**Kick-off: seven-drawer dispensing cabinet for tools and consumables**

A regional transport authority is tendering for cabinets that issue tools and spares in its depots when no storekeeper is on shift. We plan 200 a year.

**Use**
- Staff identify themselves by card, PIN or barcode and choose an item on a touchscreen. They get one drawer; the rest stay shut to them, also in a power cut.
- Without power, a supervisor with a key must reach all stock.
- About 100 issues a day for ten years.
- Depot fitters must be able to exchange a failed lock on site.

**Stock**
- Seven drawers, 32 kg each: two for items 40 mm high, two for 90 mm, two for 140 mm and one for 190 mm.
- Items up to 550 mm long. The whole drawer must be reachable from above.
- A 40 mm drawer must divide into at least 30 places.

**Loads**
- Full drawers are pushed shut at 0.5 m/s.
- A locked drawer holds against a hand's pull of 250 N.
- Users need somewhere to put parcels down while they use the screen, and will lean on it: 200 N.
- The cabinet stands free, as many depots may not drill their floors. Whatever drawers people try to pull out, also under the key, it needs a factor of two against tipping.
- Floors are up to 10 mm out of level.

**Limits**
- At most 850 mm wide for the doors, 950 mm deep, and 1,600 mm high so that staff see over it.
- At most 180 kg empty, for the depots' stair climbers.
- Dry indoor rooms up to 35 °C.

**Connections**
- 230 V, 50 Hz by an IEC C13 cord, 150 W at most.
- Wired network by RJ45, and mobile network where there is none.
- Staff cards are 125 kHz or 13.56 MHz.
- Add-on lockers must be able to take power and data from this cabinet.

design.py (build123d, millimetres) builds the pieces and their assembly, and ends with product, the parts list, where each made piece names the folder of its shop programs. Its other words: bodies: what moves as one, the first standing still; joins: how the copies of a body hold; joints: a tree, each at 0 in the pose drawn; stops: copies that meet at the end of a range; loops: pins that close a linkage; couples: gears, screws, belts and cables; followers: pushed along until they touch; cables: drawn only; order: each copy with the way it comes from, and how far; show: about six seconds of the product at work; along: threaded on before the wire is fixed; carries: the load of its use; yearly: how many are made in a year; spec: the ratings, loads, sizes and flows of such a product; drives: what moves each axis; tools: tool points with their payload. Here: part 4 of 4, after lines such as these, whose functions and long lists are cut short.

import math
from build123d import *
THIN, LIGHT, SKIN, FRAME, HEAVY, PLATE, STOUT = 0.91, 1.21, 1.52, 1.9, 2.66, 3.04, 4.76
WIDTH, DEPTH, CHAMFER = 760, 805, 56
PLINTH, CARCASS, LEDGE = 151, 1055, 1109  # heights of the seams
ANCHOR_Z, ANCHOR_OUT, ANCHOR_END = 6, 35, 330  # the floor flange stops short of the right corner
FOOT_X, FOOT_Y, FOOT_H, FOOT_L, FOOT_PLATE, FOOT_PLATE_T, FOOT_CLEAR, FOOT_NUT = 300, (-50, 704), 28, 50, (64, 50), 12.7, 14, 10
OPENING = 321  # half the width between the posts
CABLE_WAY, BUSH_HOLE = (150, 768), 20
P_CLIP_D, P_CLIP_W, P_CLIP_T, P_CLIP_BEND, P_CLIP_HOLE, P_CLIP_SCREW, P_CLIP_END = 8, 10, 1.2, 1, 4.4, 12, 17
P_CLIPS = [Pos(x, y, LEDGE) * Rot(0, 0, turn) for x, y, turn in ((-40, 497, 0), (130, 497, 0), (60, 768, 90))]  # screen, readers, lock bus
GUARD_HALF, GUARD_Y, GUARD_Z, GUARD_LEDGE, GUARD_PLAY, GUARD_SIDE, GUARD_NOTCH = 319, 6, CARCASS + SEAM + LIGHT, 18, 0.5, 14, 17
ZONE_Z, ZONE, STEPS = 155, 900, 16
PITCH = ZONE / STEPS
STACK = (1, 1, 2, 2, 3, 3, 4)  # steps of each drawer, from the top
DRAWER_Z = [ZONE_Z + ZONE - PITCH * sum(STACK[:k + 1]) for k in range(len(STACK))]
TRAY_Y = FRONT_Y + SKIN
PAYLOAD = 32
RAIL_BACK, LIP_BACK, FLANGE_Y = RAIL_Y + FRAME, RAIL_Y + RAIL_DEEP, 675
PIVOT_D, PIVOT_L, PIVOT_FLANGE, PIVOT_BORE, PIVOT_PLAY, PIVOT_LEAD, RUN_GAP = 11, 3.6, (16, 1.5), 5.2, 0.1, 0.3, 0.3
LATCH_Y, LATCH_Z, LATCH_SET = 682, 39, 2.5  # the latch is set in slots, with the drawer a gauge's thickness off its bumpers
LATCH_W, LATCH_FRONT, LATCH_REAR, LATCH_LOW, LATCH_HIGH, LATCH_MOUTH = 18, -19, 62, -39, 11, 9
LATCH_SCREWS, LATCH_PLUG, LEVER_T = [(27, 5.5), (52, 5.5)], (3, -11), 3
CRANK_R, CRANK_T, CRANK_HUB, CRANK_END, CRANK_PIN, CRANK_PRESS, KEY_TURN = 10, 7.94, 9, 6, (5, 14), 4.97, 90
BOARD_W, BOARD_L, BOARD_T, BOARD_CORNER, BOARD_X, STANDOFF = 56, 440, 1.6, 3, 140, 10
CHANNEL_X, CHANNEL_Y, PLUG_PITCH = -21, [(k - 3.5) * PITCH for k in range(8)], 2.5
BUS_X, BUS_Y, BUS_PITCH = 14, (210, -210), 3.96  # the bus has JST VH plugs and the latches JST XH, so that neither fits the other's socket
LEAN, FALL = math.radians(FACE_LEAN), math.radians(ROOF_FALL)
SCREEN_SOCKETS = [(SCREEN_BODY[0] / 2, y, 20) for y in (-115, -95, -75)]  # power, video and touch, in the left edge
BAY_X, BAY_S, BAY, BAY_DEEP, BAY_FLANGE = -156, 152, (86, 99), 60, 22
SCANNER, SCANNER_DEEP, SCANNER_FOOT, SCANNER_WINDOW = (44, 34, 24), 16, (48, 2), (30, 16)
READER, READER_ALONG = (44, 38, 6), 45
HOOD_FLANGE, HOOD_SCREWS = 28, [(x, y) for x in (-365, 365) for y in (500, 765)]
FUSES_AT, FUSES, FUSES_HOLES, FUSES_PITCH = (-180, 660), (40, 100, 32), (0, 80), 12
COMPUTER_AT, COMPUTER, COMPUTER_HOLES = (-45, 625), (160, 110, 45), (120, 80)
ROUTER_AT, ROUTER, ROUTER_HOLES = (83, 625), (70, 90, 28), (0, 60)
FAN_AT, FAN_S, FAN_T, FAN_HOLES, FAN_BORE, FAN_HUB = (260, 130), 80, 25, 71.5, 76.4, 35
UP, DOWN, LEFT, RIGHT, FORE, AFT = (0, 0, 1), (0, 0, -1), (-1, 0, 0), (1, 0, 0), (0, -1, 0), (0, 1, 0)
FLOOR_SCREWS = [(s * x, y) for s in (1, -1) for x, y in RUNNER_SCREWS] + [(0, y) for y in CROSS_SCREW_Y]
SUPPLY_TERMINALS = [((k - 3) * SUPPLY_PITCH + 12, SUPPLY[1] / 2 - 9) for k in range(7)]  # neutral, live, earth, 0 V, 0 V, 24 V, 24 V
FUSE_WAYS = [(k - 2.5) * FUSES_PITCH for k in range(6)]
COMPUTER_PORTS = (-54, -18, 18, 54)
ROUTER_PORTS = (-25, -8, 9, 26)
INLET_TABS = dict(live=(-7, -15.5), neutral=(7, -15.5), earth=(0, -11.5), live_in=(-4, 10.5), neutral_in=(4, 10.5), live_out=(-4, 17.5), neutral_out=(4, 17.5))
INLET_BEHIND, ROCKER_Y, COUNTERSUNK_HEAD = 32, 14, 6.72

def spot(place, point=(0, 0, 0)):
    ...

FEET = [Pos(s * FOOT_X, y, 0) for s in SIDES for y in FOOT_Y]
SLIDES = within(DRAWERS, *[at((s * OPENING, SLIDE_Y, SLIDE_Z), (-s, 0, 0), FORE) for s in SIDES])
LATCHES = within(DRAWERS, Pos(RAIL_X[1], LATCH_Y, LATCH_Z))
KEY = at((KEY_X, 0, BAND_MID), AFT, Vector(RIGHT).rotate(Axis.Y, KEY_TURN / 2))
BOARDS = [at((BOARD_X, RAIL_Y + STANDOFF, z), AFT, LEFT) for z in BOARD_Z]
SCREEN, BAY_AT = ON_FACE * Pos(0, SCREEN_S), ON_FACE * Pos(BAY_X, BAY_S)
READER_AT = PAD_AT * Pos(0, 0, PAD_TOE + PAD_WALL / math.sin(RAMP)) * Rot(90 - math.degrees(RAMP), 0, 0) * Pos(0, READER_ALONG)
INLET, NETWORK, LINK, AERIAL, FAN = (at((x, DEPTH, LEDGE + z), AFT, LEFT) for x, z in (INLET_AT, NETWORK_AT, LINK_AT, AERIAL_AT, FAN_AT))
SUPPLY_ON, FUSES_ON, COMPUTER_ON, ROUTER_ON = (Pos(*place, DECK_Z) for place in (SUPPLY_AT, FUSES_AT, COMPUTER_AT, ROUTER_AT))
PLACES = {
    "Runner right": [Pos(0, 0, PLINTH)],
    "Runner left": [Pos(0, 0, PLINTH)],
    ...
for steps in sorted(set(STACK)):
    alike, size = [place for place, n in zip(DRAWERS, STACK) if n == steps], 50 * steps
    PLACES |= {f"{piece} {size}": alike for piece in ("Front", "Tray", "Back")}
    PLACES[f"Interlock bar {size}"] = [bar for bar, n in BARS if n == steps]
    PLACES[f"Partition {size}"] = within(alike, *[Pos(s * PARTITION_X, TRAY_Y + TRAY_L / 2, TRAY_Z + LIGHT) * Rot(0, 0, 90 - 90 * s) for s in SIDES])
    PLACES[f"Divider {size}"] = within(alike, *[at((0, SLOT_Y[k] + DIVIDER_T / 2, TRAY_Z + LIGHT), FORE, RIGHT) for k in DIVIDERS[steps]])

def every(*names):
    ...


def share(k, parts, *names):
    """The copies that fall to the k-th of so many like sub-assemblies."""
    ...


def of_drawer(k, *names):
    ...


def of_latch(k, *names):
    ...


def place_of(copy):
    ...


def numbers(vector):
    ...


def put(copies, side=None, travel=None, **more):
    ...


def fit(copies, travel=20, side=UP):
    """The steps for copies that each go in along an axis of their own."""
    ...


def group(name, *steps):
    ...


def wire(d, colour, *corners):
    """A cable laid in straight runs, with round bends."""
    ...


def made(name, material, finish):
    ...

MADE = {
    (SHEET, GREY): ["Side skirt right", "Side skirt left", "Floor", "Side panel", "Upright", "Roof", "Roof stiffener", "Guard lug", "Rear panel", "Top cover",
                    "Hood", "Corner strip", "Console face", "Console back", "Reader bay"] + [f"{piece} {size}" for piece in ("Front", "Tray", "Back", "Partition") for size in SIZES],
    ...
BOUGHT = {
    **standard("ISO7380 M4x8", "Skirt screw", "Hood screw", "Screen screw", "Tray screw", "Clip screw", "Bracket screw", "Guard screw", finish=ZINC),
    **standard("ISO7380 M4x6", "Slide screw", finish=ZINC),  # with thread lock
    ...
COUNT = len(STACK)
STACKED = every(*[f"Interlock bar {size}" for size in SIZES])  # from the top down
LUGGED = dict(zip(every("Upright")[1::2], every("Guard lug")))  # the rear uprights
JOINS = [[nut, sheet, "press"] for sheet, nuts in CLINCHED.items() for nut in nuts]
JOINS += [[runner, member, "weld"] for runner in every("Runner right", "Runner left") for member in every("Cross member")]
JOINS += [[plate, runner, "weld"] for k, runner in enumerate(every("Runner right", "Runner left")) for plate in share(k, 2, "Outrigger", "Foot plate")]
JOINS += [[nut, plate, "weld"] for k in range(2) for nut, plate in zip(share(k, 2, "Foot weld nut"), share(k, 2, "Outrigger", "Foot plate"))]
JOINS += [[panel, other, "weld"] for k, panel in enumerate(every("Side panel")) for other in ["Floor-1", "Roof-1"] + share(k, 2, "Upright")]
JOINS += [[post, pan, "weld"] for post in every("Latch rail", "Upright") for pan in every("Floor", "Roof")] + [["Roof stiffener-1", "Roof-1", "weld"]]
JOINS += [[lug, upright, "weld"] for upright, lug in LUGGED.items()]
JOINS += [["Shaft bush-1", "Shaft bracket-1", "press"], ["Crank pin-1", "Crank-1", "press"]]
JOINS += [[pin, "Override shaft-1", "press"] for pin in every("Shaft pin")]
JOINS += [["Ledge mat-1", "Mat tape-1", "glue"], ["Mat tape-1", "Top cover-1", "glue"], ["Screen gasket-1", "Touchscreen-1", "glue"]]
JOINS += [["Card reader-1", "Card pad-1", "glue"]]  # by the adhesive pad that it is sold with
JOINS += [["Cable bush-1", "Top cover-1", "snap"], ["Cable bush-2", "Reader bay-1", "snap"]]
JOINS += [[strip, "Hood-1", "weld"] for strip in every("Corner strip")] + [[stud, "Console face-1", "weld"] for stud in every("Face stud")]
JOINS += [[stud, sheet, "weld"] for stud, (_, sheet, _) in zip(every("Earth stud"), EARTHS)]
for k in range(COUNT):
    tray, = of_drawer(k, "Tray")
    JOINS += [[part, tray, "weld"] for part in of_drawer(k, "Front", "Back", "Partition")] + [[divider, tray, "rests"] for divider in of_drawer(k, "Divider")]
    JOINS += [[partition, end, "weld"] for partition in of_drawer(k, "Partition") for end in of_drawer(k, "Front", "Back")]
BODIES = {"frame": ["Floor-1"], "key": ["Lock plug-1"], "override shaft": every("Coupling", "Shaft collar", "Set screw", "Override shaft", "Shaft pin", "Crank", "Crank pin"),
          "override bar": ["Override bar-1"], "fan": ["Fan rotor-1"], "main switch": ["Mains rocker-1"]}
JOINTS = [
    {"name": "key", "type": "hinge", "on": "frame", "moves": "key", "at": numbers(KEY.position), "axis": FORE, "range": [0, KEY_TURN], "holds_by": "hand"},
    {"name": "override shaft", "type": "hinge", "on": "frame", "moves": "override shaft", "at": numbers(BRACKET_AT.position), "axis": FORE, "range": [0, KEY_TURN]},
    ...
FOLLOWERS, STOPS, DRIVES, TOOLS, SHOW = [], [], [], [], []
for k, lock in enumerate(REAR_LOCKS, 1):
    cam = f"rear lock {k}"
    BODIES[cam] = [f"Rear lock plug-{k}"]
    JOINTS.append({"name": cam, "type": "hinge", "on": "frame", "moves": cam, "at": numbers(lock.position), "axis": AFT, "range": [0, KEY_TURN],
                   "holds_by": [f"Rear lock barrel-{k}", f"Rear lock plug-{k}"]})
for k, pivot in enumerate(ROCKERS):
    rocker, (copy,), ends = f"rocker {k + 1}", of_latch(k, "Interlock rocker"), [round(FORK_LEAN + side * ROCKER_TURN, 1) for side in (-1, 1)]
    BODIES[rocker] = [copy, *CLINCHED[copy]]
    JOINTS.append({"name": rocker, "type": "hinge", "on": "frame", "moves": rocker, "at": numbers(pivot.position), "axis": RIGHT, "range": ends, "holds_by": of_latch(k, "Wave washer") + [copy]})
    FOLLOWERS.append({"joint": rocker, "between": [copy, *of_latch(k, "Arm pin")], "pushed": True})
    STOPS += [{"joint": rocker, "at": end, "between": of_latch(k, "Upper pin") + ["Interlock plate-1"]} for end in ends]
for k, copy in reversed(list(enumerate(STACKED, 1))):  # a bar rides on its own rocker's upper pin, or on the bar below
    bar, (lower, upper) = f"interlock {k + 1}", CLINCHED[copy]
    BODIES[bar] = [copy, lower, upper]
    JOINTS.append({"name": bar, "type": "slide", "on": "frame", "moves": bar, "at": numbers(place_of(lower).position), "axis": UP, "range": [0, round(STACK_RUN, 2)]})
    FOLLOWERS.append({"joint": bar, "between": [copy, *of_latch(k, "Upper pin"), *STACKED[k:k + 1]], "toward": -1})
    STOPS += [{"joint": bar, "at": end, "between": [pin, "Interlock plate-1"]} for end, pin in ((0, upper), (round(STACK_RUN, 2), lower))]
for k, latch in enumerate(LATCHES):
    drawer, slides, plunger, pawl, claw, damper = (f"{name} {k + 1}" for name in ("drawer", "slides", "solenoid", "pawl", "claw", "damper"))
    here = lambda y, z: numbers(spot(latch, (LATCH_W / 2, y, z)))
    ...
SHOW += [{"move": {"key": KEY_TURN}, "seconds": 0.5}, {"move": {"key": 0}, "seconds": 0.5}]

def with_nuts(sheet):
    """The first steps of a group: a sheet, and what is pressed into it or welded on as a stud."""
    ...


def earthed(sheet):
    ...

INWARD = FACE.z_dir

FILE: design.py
ORDER = [
    *[group(f"runner {k + 1}", *with_nuts(runner), put(share(k, 2, "Outrigger", "Foot plate"), DOWN, 20), put(share(k, 2, "Foot weld nut"), DOWN, 20))
      for k, runner in enumerate(every("Runner right", "Runner left"))],
    *[group(f"member {k + 1}", *with_nuts(member)) for k, member in enumerate(every("Cross member"))],
    put(["@runner 1"]),
    put(["@member 1"], FORE, 80),
    put(["@member 2"], AFT, 80),
    put(["@runner 2"], LEFT, 160),
]
for k in range(len(FEET)):
    ORDER += [group(f"foot {k + 1}", put(share(k, 4, "Foot stud", "Foot base")), put(share(k, 4, "Foot lock nut"), UP, 60)), put([f"@foot {k + 1}"], DOWN, 60)]
ORDER += [
    *[group(lug.lower(), *with_nuts(lug)) for lug in every("Guard lug")],
    *[group(f"upright {k + 1}", *with_nuts(upright), *([put([f"@{LUGGED[upright].lower()}"], AFT, 20)] if upright in LUGGED else [])) for k, upright in enumerate(every("Upright"))],
    *[group(f"side {k + 1}", *with_nuts(panel)) for k, panel in enumerate(every("Side panel"))],
    group("rail", *with_nuts("Latch rail-1")),
    group("roof", *with_nuts("Roof-1"), put(["Roof stiffener-1"], DOWN, 90)),
    group("carcass", put(["Floor-1"]), *[put([f"@upright {k + 1}"], UP, 40) for k in range(4)], put(["@rail"], UP, 40), put(["@side 1"], RIGHT, 80), put(["@side 2"], LEFT, 80),
          put(["@roof"], UP, 100)),
    put(["@carcass"], UP, 20),
    *[put([bolt], path=[[0, 0, 30], [-math.copysign(80, x), 0, 0], [0, -750, 0]]) for bolt, (x, y) in zip(every("Floor screw"), FLOOR_SCREWS) if abs(x) > OPENING],
    *fit([bolt for bolt, (x, y) in zip(every("Floor screw"), FLOOR_SCREWS) if abs(x) < OPENING]),
    group("cover", *with_nuts("Top cover-1"), *fit(["Cable bush-1"])),
    put(["@cover"], UP, 70),
    *fit(every("Band screw")),
    put(["Lock barrel-1", "Lock plug-1"], FORE, 40),
    put(["Lock nut-1"], path=[[0, 32, 0], [0, 0, -60], [0, -80, 0]]),
    group("bracket", put(["Shaft bracket-1"]), *fit(["Shaft bush-1"])),
    group("crank", put(["Crank-1"]), *fit(["Crank pin-1"])),
    group("shaft", put(["Override shaft-1"]), put(["Shaft collar-1"], AFT, 80), put(["@bracket"], AFT, 80), put(["Shaft collar-2"], AFT, 80), *fit(every("Set screw")),
          put(["@crank"], AFT, 20), put(["Coupling-1"], FORE, 30), *fit(every("Shaft pin"))),
    put(["@shaft"], path=[[0, 12, 0], [0, 0, -3], [0, 800, 0]]),  # it dips under the roof's stiffener
    *fit(every("Bracket screw")),
    put(["Top guard-1"], path=[[0, GUARD_LEDGE - GUARD_Y + 2, 0], [0, 0, -60], [0, -700, 0]]),
    *fit(every("Guard screw")),
    put(["Override bar-1"], AFT, 120),
    *fit(every("Pivot bush")),
    *fit(every("Pivot screw")),
    *earthed("Latch rail-1"),
]
for k in range(COUNT):
    front, rear = share(k, COUNT, "Damper nut")
    ORDER += [group(f"damper {k + 1}", put(of_latch(k, "Damper body", "Damper rod")), put([front], AFT, 30)), put([f"@damper {k + 1}"], FORE, 40), put([rear], AFT, 30)]
for k in range(len(SLIDES)):
    ORDER += fit(share(k, len(SLIDES), "Cabinet rail", "Middle rail", "Drawer rail"), 40)
ORDER += fit(every("Slide screw"), 30)
for k in reversed(range(COUNT)):
    ORDER += [
        group(f"back {k + 1}", *with_nuts(*of_drawer(k, "Back"))),
        group(f"drawer {k + 1}", put(of_drawer(k, "Tray")), put(of_drawer(k, "Partition"), UP, 240), put(of_drawer(k, "Front"), FORE, 30), put([f"@back {k + 1}"], AFT, 30),
              put(of_latch(k, "Striker"), AFT, 20), *fit(share(k, COUNT, "Striker screw")), *fit(of_latch(k, "Striker bolt")), put(of_drawer(k, "Divider"), UP, 240)),
        put([f"@drawer {k + 1}"], FORE, 700),
        *[put([bolt], path=[[-math.copysign(12, x), 0, 0], [0, 0, STACK[k] * PITCH - 10], [0, DEPTH + 20 - y, 0]])  # with the slides drawn out
          for bolt in share(k, COUNT, "Drawer screw") for x, y, _ in [numbers(place_of(bolt).position)]],
        put(of_latch(k, "Latch case", "Latch claw", "Latch pawl", "Latch plunger"), path=[[19, 0, 0], [0, 160, 0]]),
        put(share(k, COUNT, "Latch screw"), path=[[-70, 0, 0], [0, 120, 0]]),
    ]
ORDER += [
    *[group(copy.lower(), *with_nuts(copy)) for copy in STACKED + every("Interlock rocker", "Interlock arm")],
    group("interlock", *with_nuts("Interlock plate-1"), put(every("Rocker bush"), LEFT, 20), *[put([f"@{copy.lower()}"], LEFT, 20) for copy in STACKED + every("Interlock rocker")],
          *fit(every("Wave washer")), *fit(every("Rocker washer")), *fit(every("Rocker screw"))),
    put(["@interlock"], path=[[-10, 0, 0], [0, 160, 0]]),  # once the latches are set, as it hides their screws from a straight driver
    *fit(every("Plate screw")),
    *[put([f"@{arm.lower()}"], path=[[-20, 0, 0], [0, 170, 0]]) for arm in every("Interlock arm")],
    *fit(every("Arm screw")),
    put(every("Lock board"), AFT, 125),
    *fit(every("Board screw")),
    group("electronics", put(["Electronics tray-1"]), put(every("Power supply", "Terminal cover"), UP, 30), put(every("Fuse block", "Computer", "Router"), UP, 30),
          *fit(every("Supply screw", "Unit screw"))),
    put(["@electronics"], UP, 30),
    *fit(every("Tray screw")),
    *fit(every("Cable clip")),
    *fit(every("Clip screw")),
    *earthed("Top cover-1"),
    *[group(f"strip {k + 1}", *with_nuts(strip)) for k, strip in enumerate(every("Corner strip"))],
    group("hood", *with_nuts("Hood-1"), put(["@strip 1"], RIGHT, 40), put(["@strip 2"], LEFT, 40), *earthed("Hood-1")),
    put(["@hood"], UP, 100),
    *[put([bolt], path=[[0, 0, 70], [-math.copysign(60, x), 0, 0], [0, 350, 0]]) for bolt, (x, y) in zip(every("Hood screw"), HOOD_SCREWS)],
    group("pad", put(["Card pad-1"]), put(["Card reader-1"], INWARD, 60)),
    group("bay", put(["Reader bay-1"]), *fit(["Cable bush-2"]), put(["Bay liner-1"], -INWARD, 70), *fit(["Scanner-1", "Scanner window-1"], 20, AFT), *fit(every("Scanner screw")),
          put(["@pad"], -INWARD, 70), *fit(every("Pad screw"))),
    group("screen", put(["Touchscreen-1", "Screen glass-1"]), put(["Screen gasket-1"], -INWARD, 20), put(["Screen bridge-1"], INWARD, 40), *fit(every("Screen screw"))),
    group("face", *with_nuts("Console face-1"), *fit(every("Face stud")), put(["@screen"], INWARD, 80), put(["@bay"], INWARD, 80), *fit(every("Stud nut")), *earthed("Console face-1")),
    put(["@face"], (0, -math.cos(FALL), math.sin(FALL)), 120),
    *fit(every("Face screw")),
    group("back", *with_nuts("Console back-1"), put(every("Mains inlet", "Mains rocker"), AFT, 50), *fit(every("Inlet screw")),
          put(every("Network socket", "Link socket", "Aerial"), AFT, 50), *fit(every("Network nut", "Link nut", "Aerial nut"), 40), *earthed("Console back-1"), *fit(every("Fan frame", "Fan rotor")), *fit(every("Fan screw")),
          *[put([nut], path=[[0, -9, 0], numbers((place_of(nut).position - spot(FAN, (0, 0, -SKIN - 4))) * 0.5), [0, -30, 0]]) for nut in every("Fan nut")]),
    put(["@back"], AFT, 50),
    *fit(every("Console screw")),
    group("mat", put(["Ledge mat-1"]), put(["Mat tape-1"], DOWN, 10)),
    put(["@mat"], path=[[0, 0, 2], [0, -420, 0]]),
    group("rear panel", put(["Rear panel-1"]), put(every("Rear lock barrel"), AFT, 30), put(every("Rear lock nut"), FORE, 30), put(every("Rear lock plug"), FORE, 30)),
    put(["@rear panel"], AFT, 40),  # unlocked; the keys are turned once it is on
    *fit(every("Rear panel screw")),
    put(["Side skirt right-1"], RIGHT, 30),
    put(["Side skirt left-1"], LEFT, 30),
    put(["Rear skirt-1"], AFT, 30),
    put(["Front skirt-1"], FORE, 80),
    *fit(every("Skirt screw")),
]

# Electrics
# 230 V: inlet, fuse T3.15A and two-pole switch, to the 24 V 6.5 A supply.
# Earth: the inlet's wire has a stud of its own on the back. Wires join the back to the top cover, and that to supply, hood, face and latch rail.
# The reader bay is earthed by its serrated nuts, and the electronics tray by the supply's case.
# 24 V: supply to the fuse block, whose 3 A ways feed screen 0.4 A, router 0.2 A, fan 0.1 A, link socket 1 A, lock bus 0.9 A and computer 1 A.
# 5 V: the computer's USB ports feed scanner 0.3 A, card reader 0.1 A and touch sensor; each lock board has a regulator of its own.
# Lock bus: 24 V and RS-485 reach the upper board through the cable bush, and the lower one by a jumper. Steps without a drawer leave their plugs free.
# Both bus plugs are JST VH with one pin-out (24 V, 0 V, A, B); all latch plugs are the smaller JST XH with one pin-out (24 V, coil, switch, 0 V).
# Each latch has four leads: its solenoid (24 V, 0.83 A) hangs on a MOSFET, and its switch on an input, of the channel at its step.
# The switch is closed only while the pawl is home behind the shut claw, so it also shows the use of the key.
# One drawer is freed at a time, by a pulse of 0.5 s, and only while all others report locked.
# The main switch is the stop: without power the latches stay shut, and the key frees them.
# Cables to the face and to the back have a loop, so that either can be drawn off and unplugged.

def tab(name, out=0):
    return spot(INLET, (*INLET_TABS[name], -INLET_BEHIND - out))


def terminal(k, out=0):
    return spot(SUPPLY_ON, (SUPPLY_TERMINALS[k][0], SUPPLY_TERMINALS[k][1] + 8 + out, 15))


def earth(k, out=0, lift=0):
    return spot(PLACES["Earth terminal"][k], (18 + out, 0, 2 + lift))


def fused(k, out=0, lift=0):
    return spot(FUSES_ON, (FUSES[0] / 2 - 1.75 + out, FUSE_WAYS[k], 10 + lift))


def port(k, side, out=0, lift=0):
    return spot(COMPUTER_ON, (COMPUTER_PORTS[k], side * (COMPUTER[1] / 2 - 6 + out), 18 + lift))


def jack(k, out=0, lift=0):
    return spot(ROUTER_ON, (ROUTER_PORTS[k], ROUTER[1] / 2 - 6 + out, 14 + lift))


def level(x, y, z):
    return Vector(x, y, LEDGE + z)


def clipped(k, along, aside=0, lift=0):
    return spot(P_CLIPS[k], (aside, along, P_CLIP_D / 2 + P_CLIP_T + lift))


def to_screen(k):
    """The last runs of a cable: through its clip, round a loop, and straight into one of the screen's three sockets."""
    x, turn = -230 + 6 * k, math.radians(210 - 120 * k)
    lane = (2.1 * math.cos(turn), 2.1 * math.sin(turn))
    end, out = spot(SCREEN, Vector(SCREEN_SOCKETS[k]) - Vector(6, 0, 0)), clipped(0, -30 - 5 * k, *lane)
    return [clipped(0, 30, *lane), out, level(x, out.Y, 4 + 4 * k), Vector(x, end.Y, end.Z), end]


def to_bay(side, y, *inside):
    """The last runs of a cable: through its clip, round a loop, and into the reader bay from behind, at the height y."""
    behind, out = spot(BAY_AT, (3 * side, y, BAY_DEEP + 35)), clipped(1, -35 + 2 * side, 2 * side)
    loop = [Vector(290 - 3 * side, out.Y, out.Z), level(290 - 3 * side, 540 + 3 * side, 60), Vector(behind.X, 540 + 3 * side, behind.Z)]
    return [clipped(1, 48 + 3 * side, 2 * side), out, *loop, behind, *[spot(BAY_AT, (3 * side, y, z)) for z in inside]]


def to_back(end, y, z):
    """The last runs of a cable, from a loop at depth y and height z to a unit in the console's back."""
    return [level(end.X, y, z), Vector(end.X, y, end.Z), end]


def plug(board, x, y, out=0):
    return spot(BOARDS[board], (x, y, BOARD_T + out))


def to_board(side):
    """The last runs of the lock bus: through its clip, down the top cover's bush, and into the upper board."""
    out, end = clipped(2, -32, 2 * side), plug(0, BUS_X - side * BUS_PITCH, BUS_Y[0])
    x, y = CABLE_WAY[0] + 3 * side, CABLE_WAY[1] - 2.5
    return [clipped(2, 40, 2 * side), out, level(out.X + 18, out.Y, 46 + 3 * side), level(x, y, 46 + 3 * side), (x, y, end.Z + 30), (end.X, y - 18, end.Z), end]


CABLES = [
    wire(2.4, "brown", tab("live"), tab("live", 22), tab("live_in", 22), tab("live_in")),
    wire(2.4, "blue", tab("neutral"), tab("neutral", 22), tab("neutral_in", 22), tab("neutral_in")),
    *[wire(2.4, colour, tab(name), tab(name, 130), level(end.X, tab(name, 130).Y, 75), level(end.X, end.Y + 28, 75), terminal(k, 28), end)
      for colour, name, k in (("brown", "live_out", 1), ("blue", "neutral_out", 0)) for end in [terminal(k)]],
    wire(3, "green", tab("earth"), tab("earth", 35), earth(0, 27, 62), earth(0, 27), earth(0)),
    wire(3, "green", earth(1), earth(1, 22), earth(1, 22, 140), level(-160, 660, 60), earth(2, 37, 57), earth(2, 37), earth(2)),
    wire(3, "green", earth(3), earth(3, 39), terminal(2, 54), terminal(2)),
    wire(3, "green", earth(4), earth(4, 20), earth(4, 20, 45), earth(6, 30, 30), earth(6, 30), earth(6)),
    wire(3, "green", earth(5), earth(5, 50), level(-280, 422, 4), level(-280, 540, 70), level(earth(7).X, 540, 70), earth(7, 30, 60), earth(7, 30), earth(7)),
    wire(3, "green", earth(8), earth(8, 20), earth(8, 20, 55), level(CABLE_WAY[0], CABLE_WAY[1] + 4, 58), (CABLE_WAY[0], CABLE_WAY[1] + 4, earth(9).Z + 3), earth(9, 0, 30), earth(9)),
    *[wire(2.8, colour, terminal(k), terminal(k, out), Vector(feed.X, terminal(k, out).Y, feed.Z), feed)
      for colour, k, out, x in (("black", 4, 24, 6), ("red", 6, 18, -6)) for feed in [spot(FUSES_ON, (x, FUSES[1] / 2 - 1.75, 10))]],
    wire(3.6, "black", fused(0), fused(0, 24), level(fused(0, 24).X, 545, 24), *to_screen(0)),
    wire(4, "black", fused(1), fused(1, 26), fused(1, 26, 62), level(jack(3).X, fused(1).Y, 86), jack(3, 30, 58), jack(3, 30), jack(3)),
    wire(3, "black", fused(2), fused(2, 26), fused(2, 26, 70), level(FAN.position.X, 590, 90), level(FAN.position.X, 590, 60),
         *[spot(FAN, (0, y - FAN_S / 2, -SKIN - FAN_T / 2)) for y in (-30, 0.2)]),
    wire(4, "black", fused(3), fused(3, 26), fused(3, 26, 46), *to_back(spot(LINK, (0, 2.7, -18)), 600, 70)),
    wire(4, "black", fused(4), fused(4, 26), fused(4, 26, 40), level(fused(4, 26).X, 766, 60), *to_board(-1)),
    wire(4, "black", fused(5), fused(5, 26), port(0, 1, 45) - Vector(32, 0, 0), port(0, 1, 45), port(0, 1)),
    wire(4, "grey", port(1, 1), port(1, 1, 35), port(1, 1, 35, 45), *to_back(spot(LINK, (0, -2.7, -18)), 615, 77)),
    wire(4, "grey", port(2, 1), port(2, 1, 98), *to_board(1)),
    wire(5, "grey", port(3, 1), port(3, 1, 36), jack(0, 46), jack(0)),
    wire(5, "grey", jack(1), jack(1, 40), jack(1, 40, 97) + Vector(25, 0, 0), *to_back(spot(NETWORK, (0, 0, -18)), 625, 125)),
    wire(2.8, "black", jack(2), jack(2, 22), jack(2, 22, 112), *to_back(spot(AERIAL, (0, 0, -14)), 600, 140)),
    wire(3.6, "black", port(0, -1), port(0, -1, 26), *to_screen(1)),
    wire(3.6, "black", port(1, -1), port(1, -1, 22), *to_screen(2)),
    wire(4, "black", port(2, -1), port(2, -1, 34), *to_bay(-1, BAY[1] / 2 + 25, SCANNER_DEEP + SCANNER[2] / 2)),
    wire(4, "black", port(3, -1), port(3, -1, 28), *to_bay(1, -14, 45), spot(READER_AT, (3, 0, READER[2]))),
    wire(5, "grey", plug(0, BUS_X, BUS_Y[1]), plug(0, BUS_X, BUS_Y[1], 32), plug(1, BUS_X, BUS_Y[0], 32), plug(1, BUS_X, BUS_Y[0])),
]
for latch in LATCHES:  # solenoid, solenoid, switch, switch: round the override bar to the plug at the latch's step
    step = round((latch.position.Z - LATCH_Z - ZONE_Z) / PITCH)
    for k, colour in enumerate(("red", "black", "white", "white")):
        start = spot(latch, (LATCH_PLUG[0], LATCH_REAR + 2, LATCH_PLUG[1] + (k - 1.5) * PLUG_PITCH))
        end = plug(1 - step // 8, CHANNEL_X, CHANNEL_Y[step % 8] + (k - 1.5) * PLUG_PITCH)
        CABLES.append(wire(1.2, colour, start, (start.X, LIP_BACK + 20, start.Z), (end.X, LIP_BACK + 20, end.Z), end))

product = {
    "name": "Automated seven-drawer dispensing cabinet",
    "yearly": 200,
    "pieces": {name: entry for (material, finish), names in MADE.items() for one in names for name, entry in made(one, material, finish).items()} | BOUGHT,
    "bodies": BODIES,
    "joins": JOINS,
    "joints": JOINTS,
    "stops": STOPS,
    "loops": [{"type": "slot", "between": ["override bar", "override shaft"], "at": numbers(spot(KEY, (CRANK_R, 0, LIP_BACK + RUN_GAP + PLATE / 2))), "axis": AFT, "along": RIGHT}],
    "couples": [{"follows": "override shaft", "drive": "key", "ratio": 1, "between": ["Coupling-1", "Lock plug-1"]}],  # a square spigot in a square socket
    "followers": FOLLOWERS,
    "drives": DRIVES,
    "tools": TOOLS,
    "carries": [{"on": [tool["on"]], "newtons": round(PAYLOAD * 9.81)} for tool in TOOLS],
    "cables": CABLES,
    "order": ORDER,
    "show": SHOW,
    "spec": {"size": [WIDTH, DEPTH + ANCHOR_OUT + 30 - FOOT_Y[0], 1420], "grams": 180000, "volts": 230, "watts": 150,
             "loads": [{"on": of_drawer(0, "Front")[0], "newtons": 250, "way": FORE, "at": [0, TRAY_Y, DRAWER_Z[0] + PITCH * STACK[0] - 10]}],  # a hand's pull on a latched drawer
             "work": [{"drive": "solenoid 1", "by": "motor", "out": "pawl 1", "travel": 9, "newtons": 190, "rated": 12}]},  # against the sear's friction, with a hand and the damper's spring pulling on the drawer
}
